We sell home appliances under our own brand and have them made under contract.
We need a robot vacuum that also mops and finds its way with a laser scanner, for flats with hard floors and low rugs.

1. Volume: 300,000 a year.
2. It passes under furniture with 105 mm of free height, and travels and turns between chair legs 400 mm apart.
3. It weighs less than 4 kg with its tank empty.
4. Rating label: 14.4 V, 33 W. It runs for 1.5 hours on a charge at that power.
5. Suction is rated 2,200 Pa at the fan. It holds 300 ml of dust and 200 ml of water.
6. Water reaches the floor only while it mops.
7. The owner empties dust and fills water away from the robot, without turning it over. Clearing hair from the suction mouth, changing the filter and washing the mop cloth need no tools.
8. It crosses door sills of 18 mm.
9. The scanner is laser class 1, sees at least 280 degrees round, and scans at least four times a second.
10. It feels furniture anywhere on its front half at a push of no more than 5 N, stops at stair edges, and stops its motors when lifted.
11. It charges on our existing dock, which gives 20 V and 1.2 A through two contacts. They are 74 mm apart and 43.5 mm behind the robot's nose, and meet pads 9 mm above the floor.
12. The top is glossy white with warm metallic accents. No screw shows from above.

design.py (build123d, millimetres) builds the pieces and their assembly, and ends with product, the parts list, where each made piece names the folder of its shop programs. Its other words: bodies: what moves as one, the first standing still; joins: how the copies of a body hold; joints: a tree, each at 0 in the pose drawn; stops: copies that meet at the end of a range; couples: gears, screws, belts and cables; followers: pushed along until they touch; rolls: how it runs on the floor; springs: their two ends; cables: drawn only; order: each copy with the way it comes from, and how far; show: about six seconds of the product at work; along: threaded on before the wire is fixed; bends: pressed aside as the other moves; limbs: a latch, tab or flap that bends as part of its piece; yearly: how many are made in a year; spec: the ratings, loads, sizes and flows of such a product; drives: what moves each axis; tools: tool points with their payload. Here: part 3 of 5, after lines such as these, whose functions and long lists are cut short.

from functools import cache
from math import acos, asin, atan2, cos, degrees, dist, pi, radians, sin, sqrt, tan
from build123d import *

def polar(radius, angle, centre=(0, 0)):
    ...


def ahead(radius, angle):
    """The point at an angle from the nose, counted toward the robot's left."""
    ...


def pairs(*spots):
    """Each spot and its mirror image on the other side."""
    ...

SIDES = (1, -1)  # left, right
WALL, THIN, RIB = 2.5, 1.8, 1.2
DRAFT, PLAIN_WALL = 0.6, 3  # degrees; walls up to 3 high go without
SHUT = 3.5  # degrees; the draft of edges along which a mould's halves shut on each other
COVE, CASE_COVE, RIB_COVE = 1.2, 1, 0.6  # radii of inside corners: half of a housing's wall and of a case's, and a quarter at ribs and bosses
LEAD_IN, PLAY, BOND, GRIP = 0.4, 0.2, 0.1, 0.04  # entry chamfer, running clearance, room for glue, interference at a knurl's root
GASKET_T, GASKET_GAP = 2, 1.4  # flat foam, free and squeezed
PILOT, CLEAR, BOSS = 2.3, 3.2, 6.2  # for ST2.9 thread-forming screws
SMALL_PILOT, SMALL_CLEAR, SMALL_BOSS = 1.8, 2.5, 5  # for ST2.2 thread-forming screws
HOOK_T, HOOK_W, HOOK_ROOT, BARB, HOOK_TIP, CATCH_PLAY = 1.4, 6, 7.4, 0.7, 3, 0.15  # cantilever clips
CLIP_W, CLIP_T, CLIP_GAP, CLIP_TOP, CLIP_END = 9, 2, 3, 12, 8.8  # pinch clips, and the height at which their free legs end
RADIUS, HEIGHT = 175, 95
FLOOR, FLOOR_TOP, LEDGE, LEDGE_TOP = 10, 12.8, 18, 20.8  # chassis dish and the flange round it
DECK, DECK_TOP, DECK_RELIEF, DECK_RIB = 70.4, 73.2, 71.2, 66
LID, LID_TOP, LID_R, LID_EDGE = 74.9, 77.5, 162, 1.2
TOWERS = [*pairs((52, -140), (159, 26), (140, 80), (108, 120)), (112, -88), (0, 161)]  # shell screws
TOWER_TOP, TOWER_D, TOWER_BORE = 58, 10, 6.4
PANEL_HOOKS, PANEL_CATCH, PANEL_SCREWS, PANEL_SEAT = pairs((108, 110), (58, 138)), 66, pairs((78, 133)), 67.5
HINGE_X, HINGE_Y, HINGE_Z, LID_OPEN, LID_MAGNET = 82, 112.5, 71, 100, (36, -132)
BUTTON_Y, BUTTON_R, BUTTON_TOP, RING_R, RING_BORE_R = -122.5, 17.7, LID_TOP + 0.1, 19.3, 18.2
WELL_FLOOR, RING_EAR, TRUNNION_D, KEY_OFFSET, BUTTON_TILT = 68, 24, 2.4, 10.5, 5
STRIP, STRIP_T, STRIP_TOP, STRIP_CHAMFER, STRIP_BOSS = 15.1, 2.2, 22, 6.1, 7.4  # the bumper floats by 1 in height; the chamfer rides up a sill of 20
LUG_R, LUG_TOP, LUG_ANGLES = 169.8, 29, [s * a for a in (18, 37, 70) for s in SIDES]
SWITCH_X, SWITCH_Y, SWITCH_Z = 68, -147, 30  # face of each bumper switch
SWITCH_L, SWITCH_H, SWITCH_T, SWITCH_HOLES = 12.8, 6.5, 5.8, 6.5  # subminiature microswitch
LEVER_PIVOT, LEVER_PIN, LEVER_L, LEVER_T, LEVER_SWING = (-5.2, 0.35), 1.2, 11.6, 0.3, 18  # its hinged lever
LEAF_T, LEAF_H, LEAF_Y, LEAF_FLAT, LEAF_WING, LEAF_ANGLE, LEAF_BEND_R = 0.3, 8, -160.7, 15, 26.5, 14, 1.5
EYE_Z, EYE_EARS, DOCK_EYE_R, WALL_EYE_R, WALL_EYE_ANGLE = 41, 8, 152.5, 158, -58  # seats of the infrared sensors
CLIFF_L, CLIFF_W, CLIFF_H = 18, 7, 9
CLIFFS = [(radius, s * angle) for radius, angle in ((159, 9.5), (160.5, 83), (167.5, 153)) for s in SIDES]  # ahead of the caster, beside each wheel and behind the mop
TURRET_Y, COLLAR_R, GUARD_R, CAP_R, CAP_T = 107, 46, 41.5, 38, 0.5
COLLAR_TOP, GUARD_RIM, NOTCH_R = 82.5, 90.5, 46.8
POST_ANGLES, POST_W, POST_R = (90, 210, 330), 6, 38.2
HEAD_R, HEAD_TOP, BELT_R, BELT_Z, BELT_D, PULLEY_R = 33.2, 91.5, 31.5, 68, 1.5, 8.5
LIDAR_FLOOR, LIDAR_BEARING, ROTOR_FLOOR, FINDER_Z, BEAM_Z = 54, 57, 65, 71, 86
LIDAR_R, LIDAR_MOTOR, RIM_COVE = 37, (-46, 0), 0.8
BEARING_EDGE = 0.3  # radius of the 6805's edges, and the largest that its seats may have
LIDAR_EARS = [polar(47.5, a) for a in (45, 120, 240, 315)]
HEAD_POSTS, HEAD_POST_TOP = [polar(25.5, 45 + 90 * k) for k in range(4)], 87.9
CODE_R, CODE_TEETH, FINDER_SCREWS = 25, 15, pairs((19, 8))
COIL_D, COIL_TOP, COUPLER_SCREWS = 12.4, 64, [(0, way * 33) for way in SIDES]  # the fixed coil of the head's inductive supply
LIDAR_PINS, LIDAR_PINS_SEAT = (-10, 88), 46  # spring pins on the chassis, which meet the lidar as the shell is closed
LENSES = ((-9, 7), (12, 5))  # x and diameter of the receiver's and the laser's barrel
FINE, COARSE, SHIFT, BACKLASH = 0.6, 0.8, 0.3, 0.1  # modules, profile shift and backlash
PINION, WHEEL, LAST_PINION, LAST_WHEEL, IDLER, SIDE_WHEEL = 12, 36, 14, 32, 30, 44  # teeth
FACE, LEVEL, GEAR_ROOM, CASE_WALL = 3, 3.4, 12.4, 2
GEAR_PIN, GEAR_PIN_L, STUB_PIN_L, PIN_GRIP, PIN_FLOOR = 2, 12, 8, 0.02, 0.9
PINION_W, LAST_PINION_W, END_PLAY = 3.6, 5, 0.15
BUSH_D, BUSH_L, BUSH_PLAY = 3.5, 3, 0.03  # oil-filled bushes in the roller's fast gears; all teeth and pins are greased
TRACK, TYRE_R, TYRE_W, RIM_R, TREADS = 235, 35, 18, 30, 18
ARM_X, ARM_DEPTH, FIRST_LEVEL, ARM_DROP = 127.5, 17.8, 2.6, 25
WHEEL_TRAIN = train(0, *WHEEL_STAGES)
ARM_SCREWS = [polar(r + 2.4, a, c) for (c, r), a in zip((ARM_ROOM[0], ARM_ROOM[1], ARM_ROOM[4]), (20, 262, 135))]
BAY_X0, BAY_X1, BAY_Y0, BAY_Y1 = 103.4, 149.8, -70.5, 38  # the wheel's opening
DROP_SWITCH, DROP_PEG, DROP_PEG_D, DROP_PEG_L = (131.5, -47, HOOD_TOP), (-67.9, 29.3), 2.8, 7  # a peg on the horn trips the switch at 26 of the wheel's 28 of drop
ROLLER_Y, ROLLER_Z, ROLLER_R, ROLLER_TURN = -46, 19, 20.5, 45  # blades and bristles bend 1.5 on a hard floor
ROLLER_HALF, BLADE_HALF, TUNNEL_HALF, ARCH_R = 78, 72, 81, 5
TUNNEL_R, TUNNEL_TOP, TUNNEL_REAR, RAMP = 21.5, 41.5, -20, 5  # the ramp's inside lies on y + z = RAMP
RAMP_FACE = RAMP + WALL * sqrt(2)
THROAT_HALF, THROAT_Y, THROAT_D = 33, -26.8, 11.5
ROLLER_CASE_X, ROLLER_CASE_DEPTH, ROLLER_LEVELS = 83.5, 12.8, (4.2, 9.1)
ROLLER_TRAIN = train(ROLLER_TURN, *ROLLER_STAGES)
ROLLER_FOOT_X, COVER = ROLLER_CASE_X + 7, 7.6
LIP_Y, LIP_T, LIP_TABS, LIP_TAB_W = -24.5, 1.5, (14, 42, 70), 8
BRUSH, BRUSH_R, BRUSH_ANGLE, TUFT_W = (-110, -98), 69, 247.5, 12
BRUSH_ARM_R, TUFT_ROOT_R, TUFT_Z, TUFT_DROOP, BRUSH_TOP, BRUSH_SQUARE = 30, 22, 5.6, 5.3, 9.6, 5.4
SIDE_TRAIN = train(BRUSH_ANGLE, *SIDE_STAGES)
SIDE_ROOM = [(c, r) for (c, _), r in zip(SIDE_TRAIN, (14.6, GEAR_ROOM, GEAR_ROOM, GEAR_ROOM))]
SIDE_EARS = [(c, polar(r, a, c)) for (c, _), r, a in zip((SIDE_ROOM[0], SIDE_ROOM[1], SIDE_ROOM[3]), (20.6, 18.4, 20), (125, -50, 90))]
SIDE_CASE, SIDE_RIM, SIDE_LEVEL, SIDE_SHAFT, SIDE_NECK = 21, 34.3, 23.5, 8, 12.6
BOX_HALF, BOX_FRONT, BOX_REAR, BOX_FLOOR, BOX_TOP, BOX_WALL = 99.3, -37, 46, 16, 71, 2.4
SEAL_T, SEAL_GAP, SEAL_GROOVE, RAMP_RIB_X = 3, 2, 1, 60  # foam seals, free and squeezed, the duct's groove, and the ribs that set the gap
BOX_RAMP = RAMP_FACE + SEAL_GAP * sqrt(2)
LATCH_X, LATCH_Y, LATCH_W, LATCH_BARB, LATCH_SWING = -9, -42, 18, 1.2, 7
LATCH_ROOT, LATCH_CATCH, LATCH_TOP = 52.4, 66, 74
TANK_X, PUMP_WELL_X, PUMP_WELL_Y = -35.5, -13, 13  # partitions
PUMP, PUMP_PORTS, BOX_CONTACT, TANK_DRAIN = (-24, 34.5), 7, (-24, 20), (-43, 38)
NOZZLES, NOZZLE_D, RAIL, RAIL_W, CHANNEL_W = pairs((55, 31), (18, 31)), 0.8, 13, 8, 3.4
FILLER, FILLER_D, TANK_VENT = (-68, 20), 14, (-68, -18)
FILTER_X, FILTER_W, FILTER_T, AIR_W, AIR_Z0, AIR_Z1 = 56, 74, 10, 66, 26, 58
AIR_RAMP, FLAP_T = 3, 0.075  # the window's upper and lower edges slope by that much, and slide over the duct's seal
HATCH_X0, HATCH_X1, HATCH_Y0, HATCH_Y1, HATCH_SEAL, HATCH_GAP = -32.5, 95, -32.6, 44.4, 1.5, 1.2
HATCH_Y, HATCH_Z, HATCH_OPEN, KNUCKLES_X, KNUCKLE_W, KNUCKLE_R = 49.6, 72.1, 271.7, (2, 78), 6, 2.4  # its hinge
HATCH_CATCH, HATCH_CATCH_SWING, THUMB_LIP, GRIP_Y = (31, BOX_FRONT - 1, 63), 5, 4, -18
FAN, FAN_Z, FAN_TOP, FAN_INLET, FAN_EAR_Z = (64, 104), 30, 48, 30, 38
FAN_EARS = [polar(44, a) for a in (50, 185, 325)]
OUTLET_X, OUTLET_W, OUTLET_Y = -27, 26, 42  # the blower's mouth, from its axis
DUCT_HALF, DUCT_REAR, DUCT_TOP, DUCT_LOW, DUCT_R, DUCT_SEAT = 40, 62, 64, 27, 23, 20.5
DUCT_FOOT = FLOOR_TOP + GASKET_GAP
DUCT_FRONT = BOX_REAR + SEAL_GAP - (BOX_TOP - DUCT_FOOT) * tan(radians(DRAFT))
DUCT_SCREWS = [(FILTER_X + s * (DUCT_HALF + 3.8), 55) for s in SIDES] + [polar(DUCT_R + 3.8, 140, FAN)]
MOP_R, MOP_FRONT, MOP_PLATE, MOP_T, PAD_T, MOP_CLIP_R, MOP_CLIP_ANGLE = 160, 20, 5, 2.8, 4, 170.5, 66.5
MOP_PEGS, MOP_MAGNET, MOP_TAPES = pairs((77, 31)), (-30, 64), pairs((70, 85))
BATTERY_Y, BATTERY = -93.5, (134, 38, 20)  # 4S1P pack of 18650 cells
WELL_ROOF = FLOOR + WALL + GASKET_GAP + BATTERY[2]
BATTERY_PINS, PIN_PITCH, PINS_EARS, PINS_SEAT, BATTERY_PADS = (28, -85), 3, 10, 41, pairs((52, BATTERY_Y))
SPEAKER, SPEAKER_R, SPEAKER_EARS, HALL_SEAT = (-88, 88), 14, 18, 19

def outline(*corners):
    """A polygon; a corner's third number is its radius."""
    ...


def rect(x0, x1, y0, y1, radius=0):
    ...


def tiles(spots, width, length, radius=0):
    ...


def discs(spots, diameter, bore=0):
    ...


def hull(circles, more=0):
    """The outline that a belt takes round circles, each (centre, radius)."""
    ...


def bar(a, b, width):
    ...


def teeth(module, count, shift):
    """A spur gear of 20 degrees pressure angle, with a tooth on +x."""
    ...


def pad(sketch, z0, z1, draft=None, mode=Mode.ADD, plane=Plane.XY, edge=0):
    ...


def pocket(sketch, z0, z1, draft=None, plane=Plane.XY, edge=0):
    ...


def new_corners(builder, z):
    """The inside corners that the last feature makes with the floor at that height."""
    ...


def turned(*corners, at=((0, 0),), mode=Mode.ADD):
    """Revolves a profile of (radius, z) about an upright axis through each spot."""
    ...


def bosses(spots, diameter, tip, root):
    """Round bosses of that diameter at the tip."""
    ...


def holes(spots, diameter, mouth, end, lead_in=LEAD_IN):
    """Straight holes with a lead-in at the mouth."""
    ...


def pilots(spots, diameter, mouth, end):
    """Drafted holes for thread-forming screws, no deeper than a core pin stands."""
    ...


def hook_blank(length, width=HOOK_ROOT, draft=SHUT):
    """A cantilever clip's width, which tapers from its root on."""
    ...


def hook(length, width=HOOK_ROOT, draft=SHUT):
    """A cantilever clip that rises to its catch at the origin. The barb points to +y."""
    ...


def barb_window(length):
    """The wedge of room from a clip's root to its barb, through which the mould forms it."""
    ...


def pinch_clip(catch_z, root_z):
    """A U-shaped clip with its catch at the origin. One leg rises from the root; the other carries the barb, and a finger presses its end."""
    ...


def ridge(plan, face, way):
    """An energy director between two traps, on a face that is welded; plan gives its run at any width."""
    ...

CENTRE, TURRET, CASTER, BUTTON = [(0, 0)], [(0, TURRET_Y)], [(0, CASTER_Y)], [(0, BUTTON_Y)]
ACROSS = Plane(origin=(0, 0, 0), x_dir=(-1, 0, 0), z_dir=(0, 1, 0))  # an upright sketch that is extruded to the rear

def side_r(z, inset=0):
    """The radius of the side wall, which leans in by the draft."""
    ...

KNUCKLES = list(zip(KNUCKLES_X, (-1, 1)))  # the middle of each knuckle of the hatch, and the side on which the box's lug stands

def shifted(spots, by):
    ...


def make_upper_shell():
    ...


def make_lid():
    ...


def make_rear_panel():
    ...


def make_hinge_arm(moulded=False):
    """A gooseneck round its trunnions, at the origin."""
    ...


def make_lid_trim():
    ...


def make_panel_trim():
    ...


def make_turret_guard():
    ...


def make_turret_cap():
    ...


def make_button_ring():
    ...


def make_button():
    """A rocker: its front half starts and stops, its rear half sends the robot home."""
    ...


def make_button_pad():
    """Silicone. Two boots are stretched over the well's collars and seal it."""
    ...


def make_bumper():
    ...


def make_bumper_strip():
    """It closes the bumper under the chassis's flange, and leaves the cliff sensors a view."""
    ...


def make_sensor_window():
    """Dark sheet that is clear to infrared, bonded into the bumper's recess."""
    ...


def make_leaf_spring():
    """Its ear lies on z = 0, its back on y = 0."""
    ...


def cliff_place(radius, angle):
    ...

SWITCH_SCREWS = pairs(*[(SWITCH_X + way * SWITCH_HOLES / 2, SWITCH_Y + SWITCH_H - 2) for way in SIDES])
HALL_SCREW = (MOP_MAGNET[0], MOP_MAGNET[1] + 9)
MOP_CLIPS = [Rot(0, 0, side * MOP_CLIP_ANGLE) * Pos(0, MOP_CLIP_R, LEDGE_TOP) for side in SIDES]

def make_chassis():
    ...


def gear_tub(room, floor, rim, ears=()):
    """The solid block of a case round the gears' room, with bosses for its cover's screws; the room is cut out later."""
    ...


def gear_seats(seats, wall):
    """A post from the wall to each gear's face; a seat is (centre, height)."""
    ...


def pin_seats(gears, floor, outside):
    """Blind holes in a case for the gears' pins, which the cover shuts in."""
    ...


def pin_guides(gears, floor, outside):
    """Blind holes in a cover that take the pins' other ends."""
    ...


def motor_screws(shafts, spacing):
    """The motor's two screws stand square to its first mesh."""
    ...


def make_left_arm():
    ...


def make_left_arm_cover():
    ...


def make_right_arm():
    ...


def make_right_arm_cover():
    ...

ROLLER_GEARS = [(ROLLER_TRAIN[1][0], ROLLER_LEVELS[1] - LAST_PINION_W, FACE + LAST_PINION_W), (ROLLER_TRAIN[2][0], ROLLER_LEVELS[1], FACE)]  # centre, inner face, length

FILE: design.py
@cache
def make_roller_lip():
    """It stands in the cover's groove; six arrow-headed tabs are pulled through slots, and hold it."""
    half = LIP_TAB_W / 2
    with BuildPart() as lip:
        pad(rect(-ROLLER_HALF, ROLLER_HALF, 0.3, COVER), 0, LIP_T)
        with Locations(*pairs(*[(x, FLOOR) for x in LIP_TABS])):
            pad(outline((-half, COVER - FLOOR), (half, COVER - FLOOR), (half, 0), (half + BARB, 0), (half - 1, HOOK_TIP), (1 - half, HOOK_TIP), (-half - BARB, 0), (-half, 0)), 0, LIP_T)
    return lip.part


# ---- Side brush

SIDE_GEARS = [(SIDE_TRAIN[1][0], SIDE_LEVEL, FACE + PINION_W), (SIDE_TRAIN[2][0], SIDE_LEVEL + LEVEL, FACE + PINION_W)]  # centre, lower face, length
SIDE_WHEEL_Z, FELT_T, SIDE_FACES = SIDE_LEVEL - PLAY, 1, (SIDE_CASE, SIDE_RIM + CASE_WALL)


def side_ears():
    return [bar(centre, ear, 7.2) for centre, ear in SIDE_EARS]


@cache
def make_side_case():
    with BuildPart() as case:
        gear_tub(SIDE_ROOM, SIDE_CASE, SIDE_RIM)
        for ear in side_ears():
            pad(ear, SIDE_RIM, SIDE_RIM - PLAIN_WALL)
        pocket(hull(SIDE_ROOM), SIDE_RIM, SIDE_CASE + CASE_WALL, edge=CASE_COVE)
        gear_seats([(centre, face - END_PLAY) for centre, face, _ in SIDE_GEARS], SIDE_CASE + 1)
        pad(discs(CENTRE, SIDE_NECK), SIDE_CASE + CASE_WALL, SIDE_WHEEL_Z - END_PLAY)
        pad(discs(CENTRE, SIDE_NECK), SIDE_CASE, BRUSH_TOP + FELT_T)
        pocket(discs(CENTRE, SIDE_SHAFT + PLAY), SIDE_WHEEL_Z, BRUSH_TOP, DRAFT)
        pin_seats(SIDE_GEARS, *SIDE_FACES)
        holes([ear for _, ear in SIDE_EARS], CLEAR, SIDE_RIM, SIDE_RIM - PLAIN_WALL, 0)
    return case.part


@cache
def make_side_case_cover():
    top = SIDE_RIM + CASE_WALL
    with BuildPart() as cover:
        pad(hull(SIDE_ROOM, CASE_WALL) + side_ears(), SIDE_RIM, top)
        gear_seats([((0, 0), SIDE_WHEEL_Z + LEVEL + END_PLAY)] + [(centre, face + length + END_PLAY) for centre, face, length in SIDE_GEARS], SIDE_RIM + 1)
        holes(CENTRE, 2, SIDE_WHEEL_Z + LEVEL + END_PLAY, SIDE_RIM, 0)
        pin_guides(SIDE_GEARS, *SIDE_FACES)
        holes([SIDE_TRAIN[-1][0]], 6.4, top, SIDE_RIM)
        holes(motor_screws(SIDE_TRAIN, 17), 2.7, top, SIDE_RIM, 0)
        holes([ear for _, ear in SIDE_EARS], CLEAR, top, SIDE_RIM, 0)
    return cover.part


@cache
def make_side_gear():
    """The output wheel, in one with the brush's shaft and square."""
    with BuildPart() as gear:
        pad(teeth(FINE, SIDE_WHEEL, -SHIFT), SIDE_WHEEL_Z, SIDE_WHEEL_Z + LEVEL, 0)
        pad(discs(CENTRE, SIDE_SHAFT), SIDE_WHEEL_Z, BRUSH_TOP, DRAFT)
        pad(tiles(CENTRE, BRUSH_SQUARE, BRUSH_SQUARE, 0.6), BRUSH_TOP, BRUSH_TOP - PLAIN_WALL)
        pocket(discs(CENTRE, 3), SIDE_WHEEL_Z + LEVEL, BRUSH_TOP + 6)
        pilots(CENTRE, SMALL_PILOT, BRUSH_TOP - PLAIN_WALL, BRUSH_TOP + 6)
    return gear.part


TUFTS = [Rot(0, 0, 120 * k) * Pos(TUFT_ROOT_R, 0, TUFT_Z) * Rot(0, TUFT_DROOP, 0) for k in range(3)]


@cache
def make_tuft():
    with BuildPart() as tuft:
        for x, width, thickness in ((0, 3, 2), (12, 3.6, 2), (BRUSH_R - TUFT_ROOT_R, TUFT_W, 2.2)):
            with BuildSketch(Plane.YZ.offset(x)):
                Ellipse(width / 2, thickness / 2)
        loft(ruled=True)
    return tuft.part


@cache
def make_side_brush():
    """The hub and three arms, moulded round the tufts' roots."""
    low, seat = TUFT_Z - 2.4, BRUSH_TOP - PLAIN_WALL - 1.6
    with BuildPart() as brush:
        turned((0, low), (9, low, 1.5), (11, TUFT_Z), (10.5, BRUSH_TOP, 1), (0, BRUSH_TOP))
        with PolarLocations(0, 3):
            pad(outline((8, -3.6), (BRUSH_ARM_R, -2.8, 1), (BRUSH_ARM_R, 2.8, 1), (8, 3.6)), TUFT_Z, TUFT_Z + 1.7)
            pad(outline((8, -3.6), (BRUSH_ARM_R, -2.8, 1), (BRUSH_ARM_R, 2.8, 1), (8, 3.6)), TUFT_Z, low)
        pocket(tiles(CENTRE, BRUSH_SQUARE, BRUSH_SQUARE, 0.5), BRUSH_TOP, BRUSH_TOP - PLAIN_WALL)
        pocket(discs(CENTRE, 17.8, 10.4), BRUSH_TOP, low + 2, 2)
        holes(CENTRE, 5, low, seat, 0)
        holes(CENTRE, SMALL_CLEAR, seat, BRUSH_TOP, 0)
        add([place * make_tuft() for place in TUFTS], mode=Mode.SUBTRACT)
    return brush.part


# ---- Lidar, round its own axis

LIDAR_PLAN = [((0, 0), LIDAR_R), (LIDAR_MOTOR, 14)]
LIDAR_MOTOR_SCREWS = [(LIDAR_MOTOR[0], way * 17 / 2) for way in SIDES]


@cache
def make_lidar_base():
    floor, pitch, seat = LIDAR_FLOOR + CASE_WALL, 360 / CODE_TEETH, (37 + PLAY) / 2  # for a 6805 bearing, which is bonded in
    with BuildSketch(mode=Mode.PRIVATE) as code:  # 15 teeth of 12 degrees; the index tooth has 6
        add(discs(CENTRE, 2 * CODE_R + RIB, 2 * CODE_R - RIB))
        add([outline((0, 0), polar(40, pitch * k + pitch / (2 if k else 4)), polar(40, pitch * (k + 1))) for k in range(CODE_TEETH)], mode=Mode.SUBTRACT)
    with BuildPart() as base:
        pad(hull(LIDAR_PLAN) + [bar((0, 0), ear, 8) for ear in LIDAR_EARS], LIDAR_FLOOR, floor)
        pad(hull(LIDAR_PLAN) - hull(LIDAR_PLAN, -2), floor, DECK - 0.5, 1.2)
        pad(discs(CENTRE, 41.5), floor, LIDAR_BEARING + 7, 1.2)
        fillet(base.faces().filter_by_position(Axis.Z, floor - 0.01, floor + 0.01).sort_by(SortBy.AREA)[-1].edges(), CASE_COVE)
        turned((0, LIDAR_BEARING), (seat, LIDAR_BEARING, BEARING_EDGE), (seat, LIDAR_BEARING + PLAIN_WALL - 0.2), (seat + 0.2, LIDAR_BEARING + 7), (0, LIDAR_BEARING + 7), mode=Mode.SUBTRACT)
        pocket(discs(CENTRE, 33), LIDAR_BEARING, floor, 5)
        holes(CENTRE, COIL_D + PLAY, LIDAR_FLOOR, floor)
        bosses(COUPLER_SCREWS, SMALL_BOSS, floor + 6, floor - 1)
        pilots(COUPLER_SCREWS, SMALL_PILOT, LIDAR_FLOOR, floor + 4.5)
        pad(code.sketch, floor, floor + 5.5)
        holes([LIDAR_MOTOR], 6.4, LIDAR_FLOOR, floor)
        holes(LIDAR_MOTOR_SCREWS, 2.7, floor, LIDAR_FLOOR, 0)
        holes(LIDAR_EARS, CLEAR, LIDAR_FLOOR, floor, 0)
    return base.part


@cache
def make_lidar_rotor():
    """Its rim and the hood's edge make the belt's groove."""
    hub, floor = (25 - PLAY) / 2, ROTOR_FLOOR + 2  # journal for a 6805 bearing
    with BuildPart() as rotor:
        turned((10.5, floor), (10.35, LIDAR_BEARING), (hub - 0.2, LIDAR_BEARING), (hub, LIDAR_BEARING + 7.2 - PLAIN_WALL), (hub, LIDAR_BEARING + 7, BEARING_EDGE), (14, LIDAR_BEARING + 7), (14.1, ROTOR_FLOOR, RIB_COVE), (HEAD_R + 0.3, ROTOR_FLOOR), (HEAD_R + 0.3, floor),
               (BELT_R, floor, RIM_COVE), (BELT_R, floor + 2), (BELT_R - 0.1, floor + 5), (BELT_R - 1.6, floor + 5), (BELT_R - 1.7, floor, RIM_COVE))
        bosses(HEAD_POSTS, SMALL_BOSS, HEAD_POST_TOP, floor - 1)
        pilots(HEAD_POSTS, SMALL_PILOT, HEAD_POST_TOP, floor + 2)
        bosses(FINDER_SCREWS, SMALL_BOSS, FINDER_Z, floor - 1)
        pilots(FINDER_SCREWS, SMALL_PILOT, FINDER_Z, ROTOR_FLOOR)
        pocket(tiles([(CODE_R, 0)], 7.6, 5), floor, ROTOR_FLOOR)  # for the light fork
    return rotor.part


def lens_openings():
    with BuildPart(mode=Mode.PRIVATE) as openings:
        for x, diameter in LENSES:
            pad(discs([(x, BEAM_Z)], diameter), HEAD_R - 7, HEAD_R + 5, 0, plane=Plane.XZ)
    return openings.part


@cache
def make_lidar_hood():
    edge, seat = BELT_Z + 1.2, HEAD_POST_TOP + 1.5
    with BuildPart() as hood:
        turned((0, HEAD_TOP - 1.6), (HEAD_R - THIN, HEAD_TOP - 1.6, RIM_COVE), (BELT_R + 0.15, edge), (HEAD_R, edge), (HEAD_R - 0.25, HEAD_TOP, 1.5), (0, HEAD_TOP))
        pad(discs(HEAD_POSTS, 7.6), HEAD_TOP - 1, HEAD_POST_TOP)
        holes(HEAD_POSTS, 4.8, HEAD_TOP, seat, 0)
        holes(HEAD_POSTS, SMALL_CLEAR, seat, HEAD_POST_TOP, 0)
        add(lens_openings(), mode=Mode.SUBTRACT)
    return hood.part


@cache
def make_lidar_pulley():
    low, high = BELT_Z - 2, BELT_Z + 2
    with BuildPart() as pulley:
        turned((0, low - 6), (2.6, low - 6), (2.7, low), (PULLEY_R + 1.5, low), (PULLEY_R + 1.5, low + 0.9), (PULLEY_R, BELT_Z - 0.8), (PULLEY_R, BELT_Z + 0.8), (PULLEY_R + 1.5, high - 0.9), (PULLEY_R + 1.5, high), (0, high))
        pocket(discs(CENTRE, 2 * PULLEY_R - 3.4, 5.4), high, high - 2.2)
        holes(CENTRE, 2 - GRIP, low - 6, high, 0.3)
    return pulley.part


# ---- Box for dust and water

def box_body(inset=0):
    """The box's outside, or with an inset its inside; its chin follows the chassis's ramp."""
    ramp, chin = BOX_RAMP + inset * sqrt(2), TUNNEL_REAR + WALL + 1.2 + inset
    with BuildPart(mode=Mode.PRIVATE) as body:
        pad(rect(-BOX_HALF + inset, BOX_HALF - inset, BOX_FRONT + inset, BOX_REAR - inset, 5 - inset), BOX_TOP, BOX_FLOOR + inset)
        pocket(outline((-50, 0), (chin + 0.4, 0), (chin, ramp - chin, 0 if inset else COVE), (-50, ramp + 50)), -110, 110, 0, Plane.YZ)
    return body.part


def on_rear_wall(offset):
    """A plane on the box's leaning rear wall, or that far behind it; its y is the height."""
    return Plane(origin=(0, BOX_REAR + offset - BOX_TOP * tan(radians(DRAFT)), 0), x_dir=(-1, 0, 0), z_dir=(0, cos(radians(DRAFT)), -sin(radians(DRAFT))))


def on_ramp(height):
    """A plane on the ramp y + z = height, square over the middle of the throat."""
    y = THROAT_Y + (height - RAMP_FACE) / 2
    return Plane(origin=(0, y, height - y), x_dir=(1, 0, 0), z_dir=(0, 1, 1))


def air_window(more=0):
    return rect(-FILTER_X - AIR_W / 2 - more, -FILTER_X + AIR_W / 2 + more, AIR_Z0 - more, AIR_Z1 + more, 3 + more)


def box_window():
    inside, ramp, outside = BOX_REAR - BOX_WALL - 1.5, BOX_REAR - 1.9, BOX_REAR - 0.1
    low, high = AIR_Z0 + AIR_RAMP, AIR_Z1 - AIR_RAMP
    with BuildPart(mode=Mode.PRIVATE) as window:
        pad(outline((inside, low), (ramp, low), (outside, AIR_Z0), (outside + 5, AIR_Z0), (outside + 5, AIR_Z1), (outside, AIR_Z1), (ramp, high), (inside, high)),
            FILTER_X - AIR_W / 2, FILTER_X + AIR_W / 2, 0, plane=Plane.YZ)
    return window.part

PUMP_HOLES = [(PUMP[0], PUMP[1] + way * PUMP_PORTS / 2) for way in SIDES]  # inlet, outlet


def rail_plan(width):
    """The drip rail's two runs: along the nozzles, and from the tank to the pump."""
    return bar(*NOZZLES[:2], width) + bar(TANK_DRAIN, PUMP_HOLES[0], width)


def latch_blank():
    """The latch's width, drafted away from the box's rim."""
    with BuildPart(mode=Mode.PRIVATE) as blank:
        for end in (LATCH_ROOT - BOX_WALL, LATCH_TOP):
            pad(tiles([(LATCH_X, LATCH_Y)], LATCH_W, 20), BOX_TOP, end, SHUT)
    return blank.part


def latch():
    """It rises from a bracket on the front wall, and holds the box down against its seals."""
    y, wall, low, tip = LATCH_Y, BOX_FRONT, LATCH_ROOT - BOX_WALL, LATCH_Y - LATCH_BARB
    with BuildPart(mode=Mode.PRIVATE) as clip:
        pad(outline((wall + 1, low), (y + 0.15, low, 2), (y, LATCH_CATCH - 4), (tip, LATCH_CATCH - 0.6), (tip, LATCH_CATCH), (y, LATCH_CATCH), (y + 0.1, LATCH_TOP), (y + HOOK_T - 0.1, LATCH_TOP),
                    (y + HOOK_T + 0.15, LATCH_ROOT, 1), (wall - 0.2, LATCH_ROOT, 1), (wall, BOX_TOP), (wall + 1, BOX_TOP)), -BOX_HALF, BOX_HALF, 0, plane=Plane.YZ)
        add(latch_blank(), mode=Mode.INTERSECT)
    return clip.part


def partitions(width):
    """The walls that part the tank and the pump's well from the dust."""
    half = width / 2
    return (rect(TANK_X - half, TANK_X + half, BOX_FRONT - 2, BOX_REAR + 2) + rect(TANK_X, PUMP_WELL_X + half, PUMP_WELL_Y - half, PUMP_WELL_Y + half)
            + rect(PUMP_WELL_X - half, PUMP_WELL_X + half, PUMP_WELL_Y, BOX_REAR + 2))


@cache
def box_rooms():
    """The pump's well, the tank and the dust room, with their corners rounded."""
    with BuildPart(mode=Mode.PRIVATE) as rooms:
        add(box_body(BOX_WALL))
        pad(partitions(THIN), BOX_TOP, BOX_FLOOR, -DRAFT, Mode.SUBTRACT)
    return [room.fillet(radius, [edge for edge in room.edges() if edge.center().Z < BOX_TOP - 1]) for room, radius in zip(rooms.solids().sort_by(SortBy.VOLUME), (CASE_COVE, COVE, COVE))]


@cache
def make_box():
    floor, rear, guide = BOX_FLOOR + BOX_WALL, BOX_REAR - BOX_WALL, FILTER_W / 2 + 0.1
    lip = rear - FILTER_T - GASKET_GAP + (BOX_TOP - floor) * tan(radians(DRAFT))  # the filter wedges between it and the rear wall
    with BuildPart() as box:
        pad(outline((FILTER_X - guide - 2.2, BOX_REAR + 2), (FILTER_X - guide - 2.2, lip - 2.2), (FILTER_X - guide + 3, lip - 2.2), (FILTER_X - guide + 3, lip), (FILTER_X - guide, lip), (FILTER_X - guide, BOX_REAR + 2)), floor - 1, BOX_TOP - 3)
        pad(outline((BOX_HALF + 2, lip - 2.2), (BOX_HALF + 2, lip + 2), (FILTER_X + guide, lip + 2), (FILTER_X + guide, lip), (FILTER_X + guide - 3, lip), (FILTER_X + guide - 3, lip - 2.2)), floor - 1, BOX_TOP - 3)
        add(box_body(BOX_WALL / 2), mode=Mode.INTERSECT)
        add([box_body() - box_rooms(), latch()])
        pad(rect(HATCH_CATCH[0] - HOOK_W / 2 - 1, HATCH_CATCH[0] + HOOK_W / 2 + 1, HATCH_CATCH[1] + 0.1, BOX_FRONT + 1), BOX_TOP, HATCH_CATCH[2])  # the hatch catches under it
        pocket(outline((BOX_REAR - 2.2, BOX_FLOOR), (BOX_REAR, BOX_FLOOR), (BOX_REAR, BOX_FLOOR + 2.2)), -110, 110, 0, Plane.YZ)  # it leads the box past the duct's seal
        pad(tiles(pairs((85, -8), (85, 38)), 12, THIN), BOX_FLOOR, FLOOR_TOP)
        pad(rail_plan(RAIL_W + 2.6) - rail_plan(RAIL_W + PLAY) - tiles(shifted(NOZZLES[:1], (RAIL_W / 2, 0)), RAIL_W, 4), BOX_FLOOR, BOX_FLOOR - 1)  # it locates the drip rail, and is open at the rail's gate
        pad(tiles([(0, on_ramp(BOX_RAMP).origin.Y)], 2 * THROAT_HALF, THROAT_D, 3), 25, 50, -DRAFT, Mode.SUBTRACT)
        add(box_window(), mode=Mode.SUBTRACT)
        holes(PUMP_HOLES, 3.1, floor, BOX_FLOOR)
        holes([TANK_DRAIN], 2.5, floor, BOX_FLOOR, 0)
        pocket(tiles([BOX_CONTACT], 12.1, 6.1), floor, BOX_FLOOR)
    return box.part


def hatch_plan(more=0):
    """The opening over the whole dust room, round the pump's well."""
    x0, x1, y0, y1, well_x, well_y = HATCH_X0 - more, HATCH_X1 + more, HATCH_Y0 - more, HATCH_Y1 + more, PUMP_WELL_X + 3 - more, PUMP_WELL_Y - 3 + more
    return outline((x0, y0, 4 + more), (x1, y0, 4 + more), (x1, y1, 4 + more), (well_x, y1, 4 + more), (well_x, well_y, 4 - more), (x0, well_y, 4 + more))


def knuckle(x, neck):
    """An eye of the hatch's hinge, on a neck with that side view."""
    pad(discs([(HATCH_Y, HATCH_Z)], 2 * KNUCKLE_R) + neck, x - KNUCKLE_W / 2 + PLAY / 2, x + KNUCKLE_W / 2 - PLAY / 2, 0, plane=Plane.YZ)


def hatch_pin_bore(x, way, diameter):
    """The bore of the eye at x; the mould's pin comes from that side."""
    with BuildPart(mode=Mode.PRIVATE) as bore:
        pad(discs([(HATCH_Y, HATCH_Z)], diameter), x - way * KNUCKLE_W / 2, x + way * (KNUCKLE_W / 2 + 1), 0, plane=Plane.YZ)
    return bore.part


LUG_BORES = [(x + way * KNUCKLE_W, way, GEAR_PIN - GRIP) for x, way in KNUCKLES]
KNUCKLE_BORES = [(x, way, GEAR_PIN + PLAY) for x, way in KNUCKLES]
HATCH_HOOK, HATCH_HOOK_L = Pos(*HATCH_CATCH) * Rot(0, 180, 0), BOX_TOP + 2 * THIN - HATCH_CATCH[2]


def thumb_lip():
    """On the end of the hatch's clip; a thumb lifts it off its catch here."""
    with BuildPart(mode=Mode.PRIVATE) as lip:
        pad(rect(-HOOK_W, HOOK_W, -THUMB_LIP, -1), HOOK_TIP - RIB, HOOK_TIP)
        add(hook_blank(HATCH_HOOK_L), mode=Mode.INTERSECT)
    return lip.part


def tank_plan(inset):
    wall = BOX_WALL + inset
    return rect(-BOX_HALF + wall, TANK_X - THIN / 2 - inset, BOX_FRONT + wall, BOX_REAR - wall, 5.1 - wall)


def box_seam(width):
    """A line of that width along the top of every wall."""
    outer, inner = [rect(-BOX_HALF + inset, BOX_HALF - inset, BOX_FRONT + inset, BOX_REAR - inset, 5 - inset) for inset in (0.5 - width / 2, 0.5 + width / 2)]
    return outer - (inner - partitions(width))


@cache
def make_box_top(moulded=False):
    """Welded on; it seals the tank, and its two lugs carry the hatch. As moulded, it has a ridge over every wall."""
    top = BOX_TOP + THIN
    with BuildPart() as plate:
        pad(rect(-BOX_HALF - 0.5, BOX_HALF + 0.5, BOX_FRONT - 0.5, BOX_REAR + 0.7, 5.5), BOX_TOP, top)
        pad(tank_plan(0.1) - tank_plan(0.1 + RIB), BOX_TOP, BOX_TOP - 1.5)
        for x, way, diameter in LUG_BORES:
            knuckle(x, rect(BOX_REAR, HATCH_Y, BOX_TOP, top))
            add(hatch_pin_bore(x, way, diameter), mode=Mode.SUBTRACT)
        pocket(hatch_plan(), top, BOX_TOP)
        holes([FILLER], FILLER_D, top, BOX_TOP)
        holes([TANK_VENT], 3, top, BOX_TOP, 0)
        if moulded:
            ridge(box_seam, BOX_TOP, -1)
    return plate.part


@cache
def make_dust_hatch():
    """It swings right back for emptying. The box is lifted by a pinch between its finger pocket and the latch."""
    seat, (x, y, _), grip = BOX_TOP + THIN, HATCH_CATCH, [(LATCH_X, GRIP_Y)]
    with BuildPart() as hatch:
        pad(hatch_plan(1.8) + rect(x - HOOK_ROOT / 2 - RIB, x + HOOK_ROOT / 2 + RIB, y - HOOK_T - 0.1, HATCH_Y0), seat, seat + THIN)
        pad(hatch_plan(-HATCH_GAP) - hatch_plan(-HATCH_GAP - RIB), seat, BOX_TOP + 0.1)
        pad(tiles(grip, 36, 18, 6), seat, seat - 13)
        pocket(tiles(grip, 36 - 2 * THIN, 18 - 2 * THIN, 6 - THIN), seat + THIN, seat + THIN - 13)
        for middle, way, diameter in KNUCKLE_BORES:
            knuckle(middle, rect(HATCH_Y1, HATCH_Y, seat, HATCH_Z + KNUCKLE_R))
            add(hatch_pin_bore(middle, way, diameter), mode=Mode.SUBTRACT)
        with Locations(HATCH_HOOK):
            add(barb_window(HATCH_HOOK_L), mode=Mode.SUBTRACT)
            add([hook(HATCH_HOOK_L), thumb_lip()])
    return hatch.part


@cache
def make_hatch_seal():
    """Moulded onto the hatch's skirt, and squeezed by a fifth."""
    with BuildPart() as seal:
        pad(hatch_plan(HATCH_SEAL - HATCH_GAP), BOX_TOP + THIN, BOX_TOP + 0.1)
        chamfer(seal.faces().sort_by(Axis.Z)[0].edges(), LEAD_IN)
        pocket(hatch_plan(-HATCH_GAP), BOX_TOP + THIN, BOX_TOP)
    return seal.part


@cache
def make_fill_plug():
    """With a pull tab. It is closed: air follows the water through the vent's membrane."""
    seat, radius = BOX_TOP + THIN, FILLER_D / 2
    with BuildPart() as plug:
        pad(hull([((0, 0), radius + 2.5), ((0, -13), 4)]), seat, seat + 1.5)
        turned((radius - 2, seat), (radius - 2, seat - 5), (radius - 0.3, seat - 5), (radius + 0.3, seat - 3.5), (radius + 0.3, seat))
    return plug.part


@cache
def make_drip_rail(moulded=False):
    """Welded under the box: one channel from the tank to the pump, one from the pump to the nozzles. As moulded, it has a ridge round each."""
    land = RAIL_W - 2
    with BuildPart() as rail:
        pad(rail_plan(RAIL_W), BOX_FLOOR, RAIL)
        turned((0, RAIL), (2.6, RAIL), (1.6, FLOOR - 1), (0, FLOOR - 1), at=NOZZLES)
        pocket(rail_plan(CHANNEL_W), BOX_FLOOR, RAIL + 1.4)
        holes(NOZZLES, NOZZLE_D, FLOOR - 1, RAIL, 0)
        pocket(discs(NOZZLES, 1.8), RAIL + 1.4, FLOOR + 1)
        if moulded:
            ridge(lambda width: rail_plan(land + width) - rail_plan(land - width), BOX_FLOOR, 1)
    return rail.part


@cache
def make_dust_flap():
    """A film over the inlet, stuck along its upper edge; the air lifts it."""
    with BuildPart() as flap:
        pad(rect(-THROAT_HALF - 0.5, THROAT_HALF + 0.5, -12.5, 11, 2), 0, FLAP_T)
    return flap.part


@cache
def make_throat_seal():
    length = THROAT_D * sqrt(2)
    with BuildPart() as seal:
        pad(tiles(CENTRE, 2 * THROAT_HALF + 10, length + 8, 6) - tiles(CENTRE, 2 * THROAT_HALF + 1, length + 0.6, 3), 0, SEAL_T)
    return seal.part


@cache
def make_duct_seal():
    with BuildPart() as seal:
        pad(air_window(4.8) - air_window(0.5), 0, SEAL_T + SEAL_GROOVE, 0)
    return seal.part


# ---- Air way behind the box

def grille_openings():
    """With the groove round them that backs the seal."""
    columns, rows = 6, 3
    width, height = (AIR_W - 0.4) / columns, (AIR_Z1 - AIR_Z0 - 0.4) / rows
    spots = [(-FILTER_X + width * (i - (columns - 1) / 2), (AIR_Z0 + AIR_Z1) / 2 + height * (j - (rows - 1) / 2)) for i in range(columns) for j in range(rows)]
    with BuildPart(mode=Mode.PRIVATE) as openings:
        pad(air_window(4.9) - air_window(0.4), DUCT_FRONT - 5, DUCT_FRONT + 4, 0, plane=ACROSS)
        pocket(air_window(10), 0, 10, 0, on_rear_wall(SEAL_GAP + SEAL_GROOVE))
        pad(tiles(spots, width - 1.6, height - 1.6), DUCT_FRONT - 5, DUCT_FRONT + 4, 0, plane=ACROSS)
    return openings.part


def duct_plans(inset):
    """The duct's tall part behind the box, and its low channel to the blower."""
    return (rect(FILTER_X - DUCT_HALF + inset, FILTER_X + DUCT_HALF - inset, DUCT_FRONT + inset, DUCT_REAR - inset, max(3.4 - inset, 2)),
            hull([((FILTER_X - 20, DUCT_REAR), 12), ((FILTER_X + 27, DUCT_REAR), 12), (FAN, DUCT_R)], -inset))


@cache
def make_floor_gasket():
    (tall, low), inside = duct_plans(0), duct_plans(4)
    with BuildPart() as gasket:
        pad(tall + low - inside[0] - inside[1], 0, GASKET_T)
    return gasket.part


@cache
def make_inlet_duct():
    """Open below, where the chassis's floor closes it over a gasket."""
    with BuildPart() as duct:
        pad(discs(DUCT_SCREWS, BOSS + 4.6), DUCT_FOOT, DUCT_SEAT + 2)
        tall, low = duct_plans(0)
        pad(low, DUCT_FOOT, DUCT_LOW)
        pad(tall, DUCT_FOOT, DUCT_TOP)
        fillet([edge for edge in new_corners(duct, DUCT_LOW) if edge.length > DUCT_HALF and edge.center().Y > DUCT_REAR - 1], COVE)
        for plan, top in zip(duct_plans(BOX_WALL), (DUCT_TOP, DUCT_LOW)):
            pocket(plan, DUCT_FOOT, top - BOX_WALL, edge=COVE)
        pocket(discs(DUCT_SCREWS, BOSS + 0.6), DUCT_FOOT, DUCT_SEAT)
        holes(DUCT_SCREWS, CLEAR, DUCT_SEAT + 2, DUCT_SEAT, 0)
        holes([FAN], FAN_INLET + 3, DUCT_LOW, DUCT_LOW - BOX_WALL)
        add(grille_openings(), mode=Mode.SUBTRACT)
    return duct.part


@cache
def make_inlet_collar():
    radius = FAN_INLET / 2
    with BuildPart() as collar:
        turned((radius - 0.1, DUCT_LOW - 2), (radius + 1.6, DUCT_LOW - 2), (radius + 1.6, DUCT_LOW), (radius + 5.5, DUCT_LOW), (radius + 5, FAN_Z + 0.5), (radius - 0.1, FAN_Z + 0.5))
    return collar.part


EXHAUST = Plane(origin=(FAN[0] + OUTLET_X, FAN[1] + OUTLET_Y, (FAN_Z + FAN_TOP) / 2), x_dir=(-1, 0, 0), z_dir=(0, 1, 0))
FOAM_W, FOAM_H, FOAM_T, FOAM_AT = 42, 24, 6, 6


@cache
def make_exhaust_duct():
    """A rubber horn from the blower's mouth, at z = 0, to the vents."""
    height = FAN_TOP - FAN_Z
    with BuildPart(mode=Mode.PRIVATE) as room:
        pad(discs(CENTRE, 2 * side_r(FAN_TOP + 8, WALL + 0.2)), 0, DECK, 0)
    with BuildPart() as duct:
        for more, mode in ((2, Mode.ADD), (-0.2, Mode.SUBTRACT)):
            for z, width, high in ((-5, OUTLET_W, height), (0, OUTLET_W, height), (FOAM_AT, FOAM_W, FOAM_H), (30, FOAM_W + 1, FOAM_H + 1)):
                with BuildSketch(Plane.XY.offset(z - more / 4 * (z == FOAM_AT))):
                    Rectangle(width + 2 * more + z / 50, high + 2 * more + z / 50)
            loft(ruled=True, mode=mode)
        add(EXHAUST.location.inverse() * room.part, mode=Mode.INTERSECT)
    return duct.part


@cache
def make_exhaust_foam():
    with BuildPart() as foam:
        pad(tiles(CENTRE, FOAM_W + 0.6, FOAM_H + 0.6, 1), 0, FOAM_T, 0)
    return foam.part


# ---- Mop

def mop_plan(more=0):
    with BuildSketch(mode=Mode.PRIVATE) as sketch:
        Circle(MOP_R + more)
        add(outline((-190, BAY_Y1 + 6 - more), (-98 - more, BAY_Y1 + 6 - more, 6), (-98 - more, MOP_FRONT - more, 6), (98 + more, MOP_FRONT - more, 6), (98 + more, BAY_Y1 + 6 - more, 6), (190, BAY_Y1 + 6 - more), (190, 190), (-190, 190)), mode=Mode.INTERSECT)
        fillet([v for v in sketch.vertices() if abs(v.X) > 140 and v.Y < BAY_Y1 + 10], 8)
    return sketch.sketch


@cache
def make_mop_plate():
    top = MOP_PLATE + MOP_T
    with BuildPart() as plate:
        pad(mop_plan(), MOP_PLATE, top)
        pad(mop_plan() - mop_plan(-1.6), top, top + 1.7, 3)
        pad(tiles([(x, 85) for x in (-72, -48, -20, 0, 20, 48, 72)], RIB, 90) + tiles(pairs((112, 70)), RIB, 36) + tiles([(0, y) for y in (52, 76, 100, 124)], 180, RIB), top, FLOOR)
        pad(discs(NOZZLES, 9), top, top + 1.2)
        holes(NOZZLES, 6, top + 1.2, MOP_PLATE, 0.8)
        pad(discs(MOP_PEGS, 4), top, FLOOR_TOP)
        pad(discs([MOP_MAGNET], 9, 6.1), top, top + 2)
        with Locations(*MOP_CLIPS):  # they stand at the robot's edge: pinched from both sides, they let it lift off the mop
            pad(rect(-CLIP_W / 2 - 1, CLIP_W / 2 + 1, MOP_R - MOP_CLIP_R - 2, -CLIP_T - CLIP_GAP - 0.25), MOP_PLATE - LEDGE_TOP, top - LEDGE_TOP)
            add(pinch_clip(LEDGE_TOP, top))
    return plate.part


@cache
def make_mop_pad():
    with BuildPart() as cloth:
        pad(mop_plan(2), 0, PAD_T, 0)
    return cloth.part


# ---- Bought parts, drawn to their catalogue sizes

@cache
def tapping_screw(d, length):
    """ISO 7049 pan head; the origin lies under the head."""
    head, high = 0.95 * d, 0.83 * d
    with BuildPart() as screw:
        turned((0, -length), (0.1 * d, -length), (d / 2, 0.8 * d - length), (d / 2, 0), (head, 0), (head, 0.55 * high), (0.65 * head, high), (0, high))
        pocket(tiles(CENTRE, d, d / 4) + tiles(CENTRE, d / 4, d), high, high / 2)
    return screw.part


@cache
def machine_screw(d, length):
    """ISO 7045 pan head."""
    high = 0.82 * d
    with BuildPart() as screw:
        turned((0, -length), (0.38 * d, -length), (d / 2, 0.12 * d - length), (d / 2, 0), (d, 0), (d, 0.45 * high), (0.6 * d, high), (0, high))
        pocket(tiles(CENTRE, d, d / 4) + tiles(CENTRE, d / 4, d), high, high / 2)
    return screw.part


@cache
def dowel(d, length):
    """ISO 2338 pin."""
    with BuildPart() as pin:
        turned((0, 0), (0.4 * d, 0), (d / 2, d / 10), (d / 2, length - d / 10), (0.4 * d, length), (0, length))
    return pin.part


def knurl(d, z0, z1):
    """A straight knurl."""
    with PolarLocations(d / 2, 10):
        pocket(outline((-0.1, 0), (0.1, -0.12), (0.1, 0.12)), z0, z1, 0)


@cache
def knurled_pin(d, length, knurled):
    with BuildPart() as pin:
        add(dowel(d, length))
        knurl(d, 0, knurled)
    return pin.part


@cache
def sleeve(outside, bore, length, edge=0):
    """A bearing's ring, a washer or a disc magnet."""
    with BuildPart() as ring:
        pad(discs(CENTRE, outside, bore), 0, length, 0)
        if edge:
            fillet(ring.edges().filter_by(GeomType.CIRCLE), edge)
    return ring.part


@cache
def motor_can(diameter, length, spigot, shaft, screw, spacing, encoder=False):
    """A brushed motor; its face lies on z = 0, its two screws on y."""
    with BuildPart() as can:
        turned((0, -length), (diameter / 2, -length, 1), (diameter / 2, 0, 1), (spigot / 2, 0), (spigot / 2, 1.6), (0, 1.6))
        if encoder:
            pad(discs(CENTRE, 22), -length, -length - 3, 0)
        else:
            pad(tiles([(0, way * diameter / 4) for way in SIDES], 2.4, 0.6), -length, -length - 3, 0)
        holes(CENTRE, shaft + 0.1, 1.6, -length + 2, 0)
        holes([(0, way * spacing / 2) for way in SIDES], screw, 0, -3.5, 0)
    return can.part


@cache
def motor_shaft(diameter, inside, outside):
    with BuildPart() as shaft:
        turned((0, -inside), (diameter / 2, -inside), (diameter / 2, outside - 0.3), (diameter / 2 - 0.3, outside), (0, outside))
        knurl(diameter, outside - 4, outside)
    return shaft.part


def volute(inset):
    with BuildSketch(mode=Mode.PRIVATE) as sketch:
        with Locations((-3, -1)):
            Circle(37 - inset)
        add(rect(OUTLET_X - OUTLET_W / 2 + inset + 0.1, OUTLET_X + OUTLET_W / 2 - inset, 0, OUTLET_Y))
    return sketch.sketch


@cache
def make_blower():
    with BuildPart() as blower:
        pad(volute(0), FAN_Z, FAN_TOP, 0)
        for ear in FAN_EARS:
            pad(bar((0, 0), ear, 9), FAN_EAR_Z, FAN_EAR_Z + 2.5)
        pad(discs(CENTRE, FAN_INLET), FAN_Z, DUCT_LOW - 2, 0)
        turned((0, FAN_TOP), (19, FAN_TOP), (19, FAN_TOP + 4, 1), (6, FAN_TOP + 4), (6, FAN_TOP + 5.5), (0, FAN_TOP + 5.5))
        pocket(volute(1.5), FAN_Z + 1.5, FAN_TOP - 1.5, 0)
        holes(CENTRE, FAN_INLET - 3, DUCT_LOW - 2, FAN_Z + 1.5, 0)
        holes(CENTRE, 3.1, FAN_TOP - 1.5, FAN_TOP + 4, 0)
        holes(FAN_EARS, CLEAR, FAN_EAR_Z, FAN_EAR_Z + 2.5, 0)
    return blower.part


@cache
def make_impeller():
    back = FAN_TOP - 6
    with BuildPart() as impeller:
        turned((0, back - 5), (3, back - 5), (8, back), (30, back), (30, back + 1.2), (12, back + 1.2), (12, FAN_TOP - 1.7), (1.5, FAN_TOP - 1.7), (1.5, FAN_TOP + 3.9), (0, FAN_TOP + 3.9))
        with PolarLocations(0, 9):
            pad(bar((13, 0), polar(29, 45), 1), back, FAN_Z + 2.5, 0)
    return impeller.part


@cache
def make_battery():
    length, width, height = BATTERY
    with BuildPart() as pack:
        for way in SIDES:
            pad(rect(-width / 2, width / 2, 0, height, 6), 0, way * length / 2, 0, plane=Plane.YZ, edge=1)  # the sleeve is shrunk round its ends
    return pack.part


@cache
def make_battery_contact():
    """It hangs by its ears, on z = 0; three spring pins reach down to the pads on the pack."""
    ears, drop = [(0, way * PINS_EARS) for way in SIDES], PINS_SEAT - WELL_ROOF
    with BuildPart() as block:
        pad(bar(*ears, 6), 0, RIB)
        pad(tiles(CENTRE, 6, 12, 0.5), 0, 1 - drop, 0)
        pad(discs([(0, k * PIN_PITCH) for k in (-1, 0, 1)], 2), 1 - drop, -drop)
        holes(ears, SMALL_CLEAR, 0, RIB, 0)
    return block.part


@cache
def make_switch():
    """Its lever's face lies on y = 0, its side on z = 0."""
    with BuildPart() as switch:
        pad(rect(-SWITCH_L / 2, SWITCH_L / 2, 0, SWITCH_H), 0, SWITCH_T, 0)
        pad(tiles([(x, SWITCH_H + 1.5) for x in (-5, 0, 5)], 0.9, 3), SWITCH_T / 2 - 0.2, SWITCH_T / 2 + 0.2)
        holes(pairs((SWITCH_HOLES / 2, SWITCH_H - 2)), SMALL_CLEAR - 0.2, 0, SWITCH_T, 0)
        pocket(discs([LEVER_PIVOT], LEVER_PIN + BOND), 1.1, SWITCH_T - 1.1, 0)
    return switch.part


@cache
def make_switch_lever():
    """The switch's own spring lifts it; pressed home, it lies on the switch's face."""
    with BuildPart() as lever:
        with Locations(Location(LEVER_PIVOT, -LEVER_SWING)):
            pad(discs(CENTRE, LEVER_PIN) + rect(0, LEVER_L, -LEVER_PIVOT[1] - LEVER_T, -LEVER_PIVOT[1]), 1.2, SWITCH_T - 1.2, 0)
    return lever.part


@cache
def make_cliff_sensor():
    """It snaps into a hole from above, with its flange on z = 0, and looks down."""
    half, wall = CLIFF_L / 2, FLOOR_TOP - FLOOR
    side = [(half - 0.6, -wall - 1.5), (half + 0.5, -wall), (half, -wall), (half, 0), (half + 1.5, 0), (half + 1.5, 1.5), (half, 1.5), (half, CLIFF_H)]
    with BuildPart() as sensor:
        pad(outline(*side, *[(-x, z) for x, z in side[::-1]]), -CLIFF_W / 2, CLIFF_W / 2, 0, plane=Plane.XZ)
        pocket(tiles(pairs((half - 1.6, 0)), 1.2, CLIFF_W), -wall - 1.5, 6, 0)
        holes(pairs((3, 0)), 4, -wall - 1.5, -wall, 0)
    return sensor.part


@cache
def make_infrared_eye():
    """It stands on z = 0 between its two screws, and looks toward -y."""
    with BuildPart() as eye:
        pad(bar(*pairs((EYE_EARS, 0)), 5), 0, 1.6)
        pad(rect(-5.5, 5.5, -7, 2.5, 1), 0, 9.5, 0)
        pocket(discs(pairs((2.6, 5)), 4), 7, 6, 0, Plane.XZ)
        holes(pairs((EYE_EARS, 0)), SMALL_CLEAR, 0, 1.6, 0)
    return eye.part


@cache
def make_range_finder():
    """Laser, lens and line sensor on one board, with the light fork that reads the code teeth."""
    with BuildPart() as finder:
        pad(rect(-24, CODE_R + 3.6, -11, 11, 4.5), FINDER_Z, FINDER_Z + RIB)
        pad(rect(-16, 16, -13, 3, 2), FINDER_Z + RIB, BEAM_Z + 3.4, 0)
        for x, diameter in LENSES:
            pad(discs([(x, BEAM_Z)], diameter - 0.4), 12, 26, 0, plane=Plane.XZ)
        pad(tiles([(CODE_R, 0)], 7, 4.4), FINDER_Z, LIDAR_FLOOR + 4, 0)
        pocket(tiles([(CODE_R, 0)], 3, 5), LIDAR_FLOOR + 4, ROTOR_FLOOR - 2, 0)
        holes(FINDER_SCREWS, SMALL_CLEAR, FINDER_Z, FINDER_Z + RIB, 0)
    return finder.part


@cache
def make_coupler():
    """The fixed coil with the photodiode in its core, on a board with the driver, the motor's pads and the pads for the spring pins."""
    with BuildPart() as stator:
        pad(tiles(CENTRE, 32, 74, 8), LIDAR_FLOOR, LIDAR_FLOOR - RIB)
        pad(discs(CENTRE, COIL_D, 5), LIDAR_FLOOR, COIL_TOP, 0)
        holes(COUPLER_SCREWS, SMALL_CLEAR, LIDAR_FLOOR, LIDAR_FLOOR - RIB, 0)
    return stator.part


@cache
def make_coupler_rotor():
    """The turning coil, bonded in the head's hub, with the rectifier and the diode that sends the ranges down the axis."""
    with BuildPart() as rotor:
        turned((COIL_D / 2 + 0.8, LIDAR_BEARING), (10.3, LIDAR_BEARING), (10.3, COIL_TOP + 2), (0, COIL_TOP + 2), (0, COIL_TOP + 1), (COIL_D / 2 + 0.8, COIL_TOP + 1))
    return rotor.part


@cache
def make_lidar_contact():
    """It stands by its ears on z = 0; four spring pins reach up to the pads under the coupler."""
    ears, rise = pairs((PINS_EARS, 0)), LIDAR_FLOOR - RIB - LIDAR_PINS_SEAT
    with BuildPart() as block:
        pad(bar(*ears, 6), 0, RIB)
        pad(tiles(CENTRE, 5, 13, 0.5), 0, rise - 1.5, 0)
        pad(discs([(0, (k - 1.5) * PIN_PITCH) for k in range(4)], 1.2), rise - 1.5, rise)
        holes(ears, CLEAR, 0, RIB, 0)
    return block.part


@cache
def make_lidar_belt():
    """An O-ring, stretched over the rotor and the pulley."""
    with BuildPart() as belt:
        path = hull([((0, 0), BELT_R), (LIDAR_MOTOR, PULLEY_R)], BELT_D / 2 - 0.05).wire()
        with BuildSketch(Plane(origin=path @ 0, z_dir=path % 0)):
            Circle(BELT_D / 2)
        sweep(path=path)
    return belt.part


@cache
def make_pump():
    """It stands on z = 0, with both nipples down."""
    with BuildPart() as pump:
        turned((0, 0), (7.5, 0), (7.5, 16), (6, 16), (6, 36, 1), (0, 36))
        pad(discs([(0, way * PUMP_PORTS / 2) for way in SIDES], 3), 0, -BOX_WALL)
        holes([(0, way * PUMP_PORTS / 2) for way in SIDES], 1.8, -BOX_WALL, 4, 0)
    return pump.part


@cache
def contact_block(height, pins):
    with BuildPart() as block:
        pad(tiles(CENTRE, 12, 6), 0, height, 0)
        if pins:
            pad(discs(pairs((3, 0)), 2), height, height + pins)
    return block.part


@cache
def make_filter():
    """A pleated cassette; its front is a wedge, and its back lies on z = FILTER_T."""
    low, high = BOX_FLOOR + BOX_WALL + 0.1, BOX_TOP - 0.4
    with BuildPart() as cassette:
        pad(outline((low, (high - low) * tan(radians(2 * DRAFT))), (high, 0), (high, FILTER_T), (low, FILTER_T)), -FILTER_W / 2, FILTER_W / 2, 0, plane=Plane.YZ)
        for k in range(11):
            x = 6 * (k - 5)
            pocket(outline((x - 2.5, 0), (x + 2.5, 0), (x, FILTER_T - 2)), -low - 4, -high + 4, 0, Plane.XZ)
    return cassette.part


@cache
def make_filter_gasket():
    with BuildPart() as gasket:
        pad(air_window(3.8) - air_window(0.5), 0, GASKET_T)
    return gasket.part


@cache
def make_speaker():
    """It faces down on z = 0."""
    seat = HALL_SEAT - FLOOR_TOP - PLAIN_WALL
    with BuildPart() as speaker:
        turned((0, 2), (SPEAKER_R - 2, 0), (SPEAKER_R, 0), (SPEAKER_R, seat + RIB), (7, seat + RIB), (7, 8), (0, 8))
        pad(bar(*pairs((SPEAKER_EARS, 0)), 6), seat, seat + RIB)
        holes(pairs((SPEAKER_EARS, 0)), SMALL_CLEAR, seat, seat + RIB, 0)
    return speaker.part


@cache
def make_hall_sensor():
    """Its screw stands at the origin; the Hall switch hangs over the mop's magnet."""
    with BuildPart() as sensor:
        pad(rect(-4, 4, -13, 4, 1), 0, RIB)
        pad(tiles([(0, MOP_MAGNET[1] - HALL_SCREW[1])], 5, 5), 0, FLOOR_TOP - HALL_SEAT, 0)
        holes(CENTRE, SMALL_CLEAR, 0, RIB, 0)
    return sensor.part


@cache
def make_tape():
    with BuildPart() as tape:
        pad(tiles(CENTRE, 25, 70), 0, (MOP_PLATE - PAD_T) / 2)
    return tape.part


# ---- Where the pieces stand

def sideways(x, y, z, way, turn=0):
    """A place whose z points along way times x, and whose x is turned from the rear toward the top."""
    return Plane(origin=(x, y, z), x_dir=(0, *polar(1, turn)), z_dir=(way, 0, 0)).location


def on_arm(side, centre=(0, 0), out=0, turn=0, way=1):
    return sideways(side * (ARM_X + out), centre[0], TYRE_R + centre[1], side * way, turn)


def on_roller_case(centre=(0, 0), out=0, turn=0, way=1):
    return sideways(ROLLER_CASE_X + out, ROLLER_Y + centre[0], ROLLER_Z + centre[1], way, turn)


def upright(spot, z, turn=0, origin=(0, 0)):
    return Pos(origin[0] + spot[0], origin[1] + spot[1], z) * Rot(0, 0, turn)


def hanging(spot, z, turn=0, origin=(0, 0)):
    return upright(spot, z, turn, origin) * Rot(180, 0, 0)


def switch_pair(x, y, z):
    """Two switches that lie on their sides, with their levers' tips forward and outboard."""
    return [Pos(x, y, z), Pos(-x, y, z + SWITCH_T) * Rot(0, 180, 0)]


O, LIDAR, ROLLER = (0, 0), TURRET[0], Pos(0, ROLLER_Y, ROLLER_Z) * Rot(ROLLER_TURN, 0, 0)
BUMPER_SWITCHES, DROP_SWITCHES = switch_pair(SWITCH_X, SWITCH_Y, SWITCH_Z), switch_pair(*DROP_SWITCH)
BUSHES = [(ROLLER_GEARS[1][0], ROLLER_GEARS[1][1]), *[(ROLLER_GEARS[0][0], ROLLER_GEARS[0][1] + end) for end in (0, ROLLER_GEARS[0][2] - BUSH_L)]]  # one in the idler, two in the cluster
EYES = [upright(ahead(DOCK_EYE_R, 0), EYE_Z + LEAF_T), upright(ahead(WALL_EYE_R, WALL_EYE_ANGLE), EYE_Z, WALL_EYE_ANGLE)]
WHEEL_MOTOR = (32, 19.5, 6.2, 2, 2.5, 17)  # can diameter and length, spigot, shaft, screw, screw spacing
ROLLER_MOTOR = (27.7, 47, 10, 2.3, 2.5, 16)

if __name__ == "__main__":
    long_screw, screw, small_screw, short_screw = tapping_screw(2.9, 13), tapping_screw(2.9, 9.5), tapping_screw(2.2, 9.5), tapping_screw(2.2, 6.5)
    wheel_motor, side_motor, roller_motor = WHEEL_TRAIN[-1], SIDE_TRAIN[-1], ROLLER_TRAIN[-1]
    side_top, gear_pin = SIDE_FACES[1], dowel(GEAR_PIN, GEAR_PIN_L)
    assembly = Compound(children=[
        Pos() * make_chassis(),  # Chassis-1
        Pos() * make_upper_shell(),  # Upper shell-1
        *[hanging(spot, TOWER_TOP - 2.4) * long_screw for spot in TOWERS],  # Shell screw
        Pos() * make_lid(),  # Lid-1
        Pos(0, 0, LID_TOP) * make_lid_trim(),  # Lid trim-1
        *[sideways(side * HINGE_X, HINGE_Y, HINGE_Z, 1) * make_hinge_arm() for side in SIDES],  # Hinge arm
        *[upright(LID_MAGNET, DECK_TOP + z) * sleeve(6, 0, 2) for z in (-2, 0.3)],  # Lid magnet
        Pos() * make_rear_panel(),  # Rear panel-1
        *[hanging(spot, PANEL_SEAT - 2) * short_screw for spot in PANEL_SCREWS],  # Panel screw
        Pos(0, 0, LID_TOP) * make_panel_trim(),  # Panel trim-1
        upright(LIDAR, 0) * make_turret_guard(),  # Turret guard-1
        upright(LIDAR, HEIGHT - CAP_T) * make_turret_cap(),  # Turret cap-1
        *[hanging(polar(POST_R, angle, LIDAR), COLLAR_TOP - WALL) * small_screw for angle in POST_ANGLES],  # Guard screw
        upright(BUTTON[0], 0) * make_button(),  # Button-1
        upright(BUTTON[0], 0) * make_button_ring(),  # Button ring-1
        upright(BUTTON[0], 0) * make_button_pad(),  # Button pad-1
        *[upright((0, BUTTON_Y + way * RING_EAR), WELL_FLOOR + 2) * short_screw for way in SIDES],  # Ring screw
        Pos() * make_bumper(),  # Bumper-1
        Pos() * make_bumper_strip(),  # Bumper strip-1
        *[hanging(ahead(LUG_R, angle), STRIP_TOP - 2) * short_screw for angle in LUG_ANGLES],  # Strip screw
        Pos() * make_sensor_window(),  # Sensor window-1
        Pos(0, LEAF_Y, EYE_Z) * make_leaf_spring(),  # Leaf spring-1
        *[place * make_switch() for place in BUMPER_SWITCHES],  # Bumper switch
        *[place * make_switch_lever() for place in BUMPER_SWITCHES],  # Bumper switch lever

        *[upright(spot, SWITCH_Z + SWITCH_T) * tapping_screw(2.2, 13) for spot in SWITCH_SCREWS],  # Switch screw
        EYES[0] * make_infrared_eye(),  # Dock receiver-1
        EYES[1] * make_infrared_eye(),  # Wall sensor-1
        *[place * Pos(way * EYE_EARS, 0, 1.6) * short_screw for place in EYES for way in SIDES],  # Eye screw
        *[cliff_place(*cliff) * make_cliff_sensor() for cliff in CLIFFS],  # Cliff sensor
        on_arm(1) * make_left_arm(),  # Left arm-1
        on_arm(-1, way=-1) * make_right_arm(),  # Right arm-1
        on_arm(1) * make_left_arm_cover(),  # Left arm cover-1
        on_arm(-1, way=-1) * make_right_arm_cover(),  # Right arm cover-1
        *[on_arm(side, spot, ARM_DEPTH + THIN) * small_screw for side in SIDES for spot in ARM_SCREWS],  # Arm screw
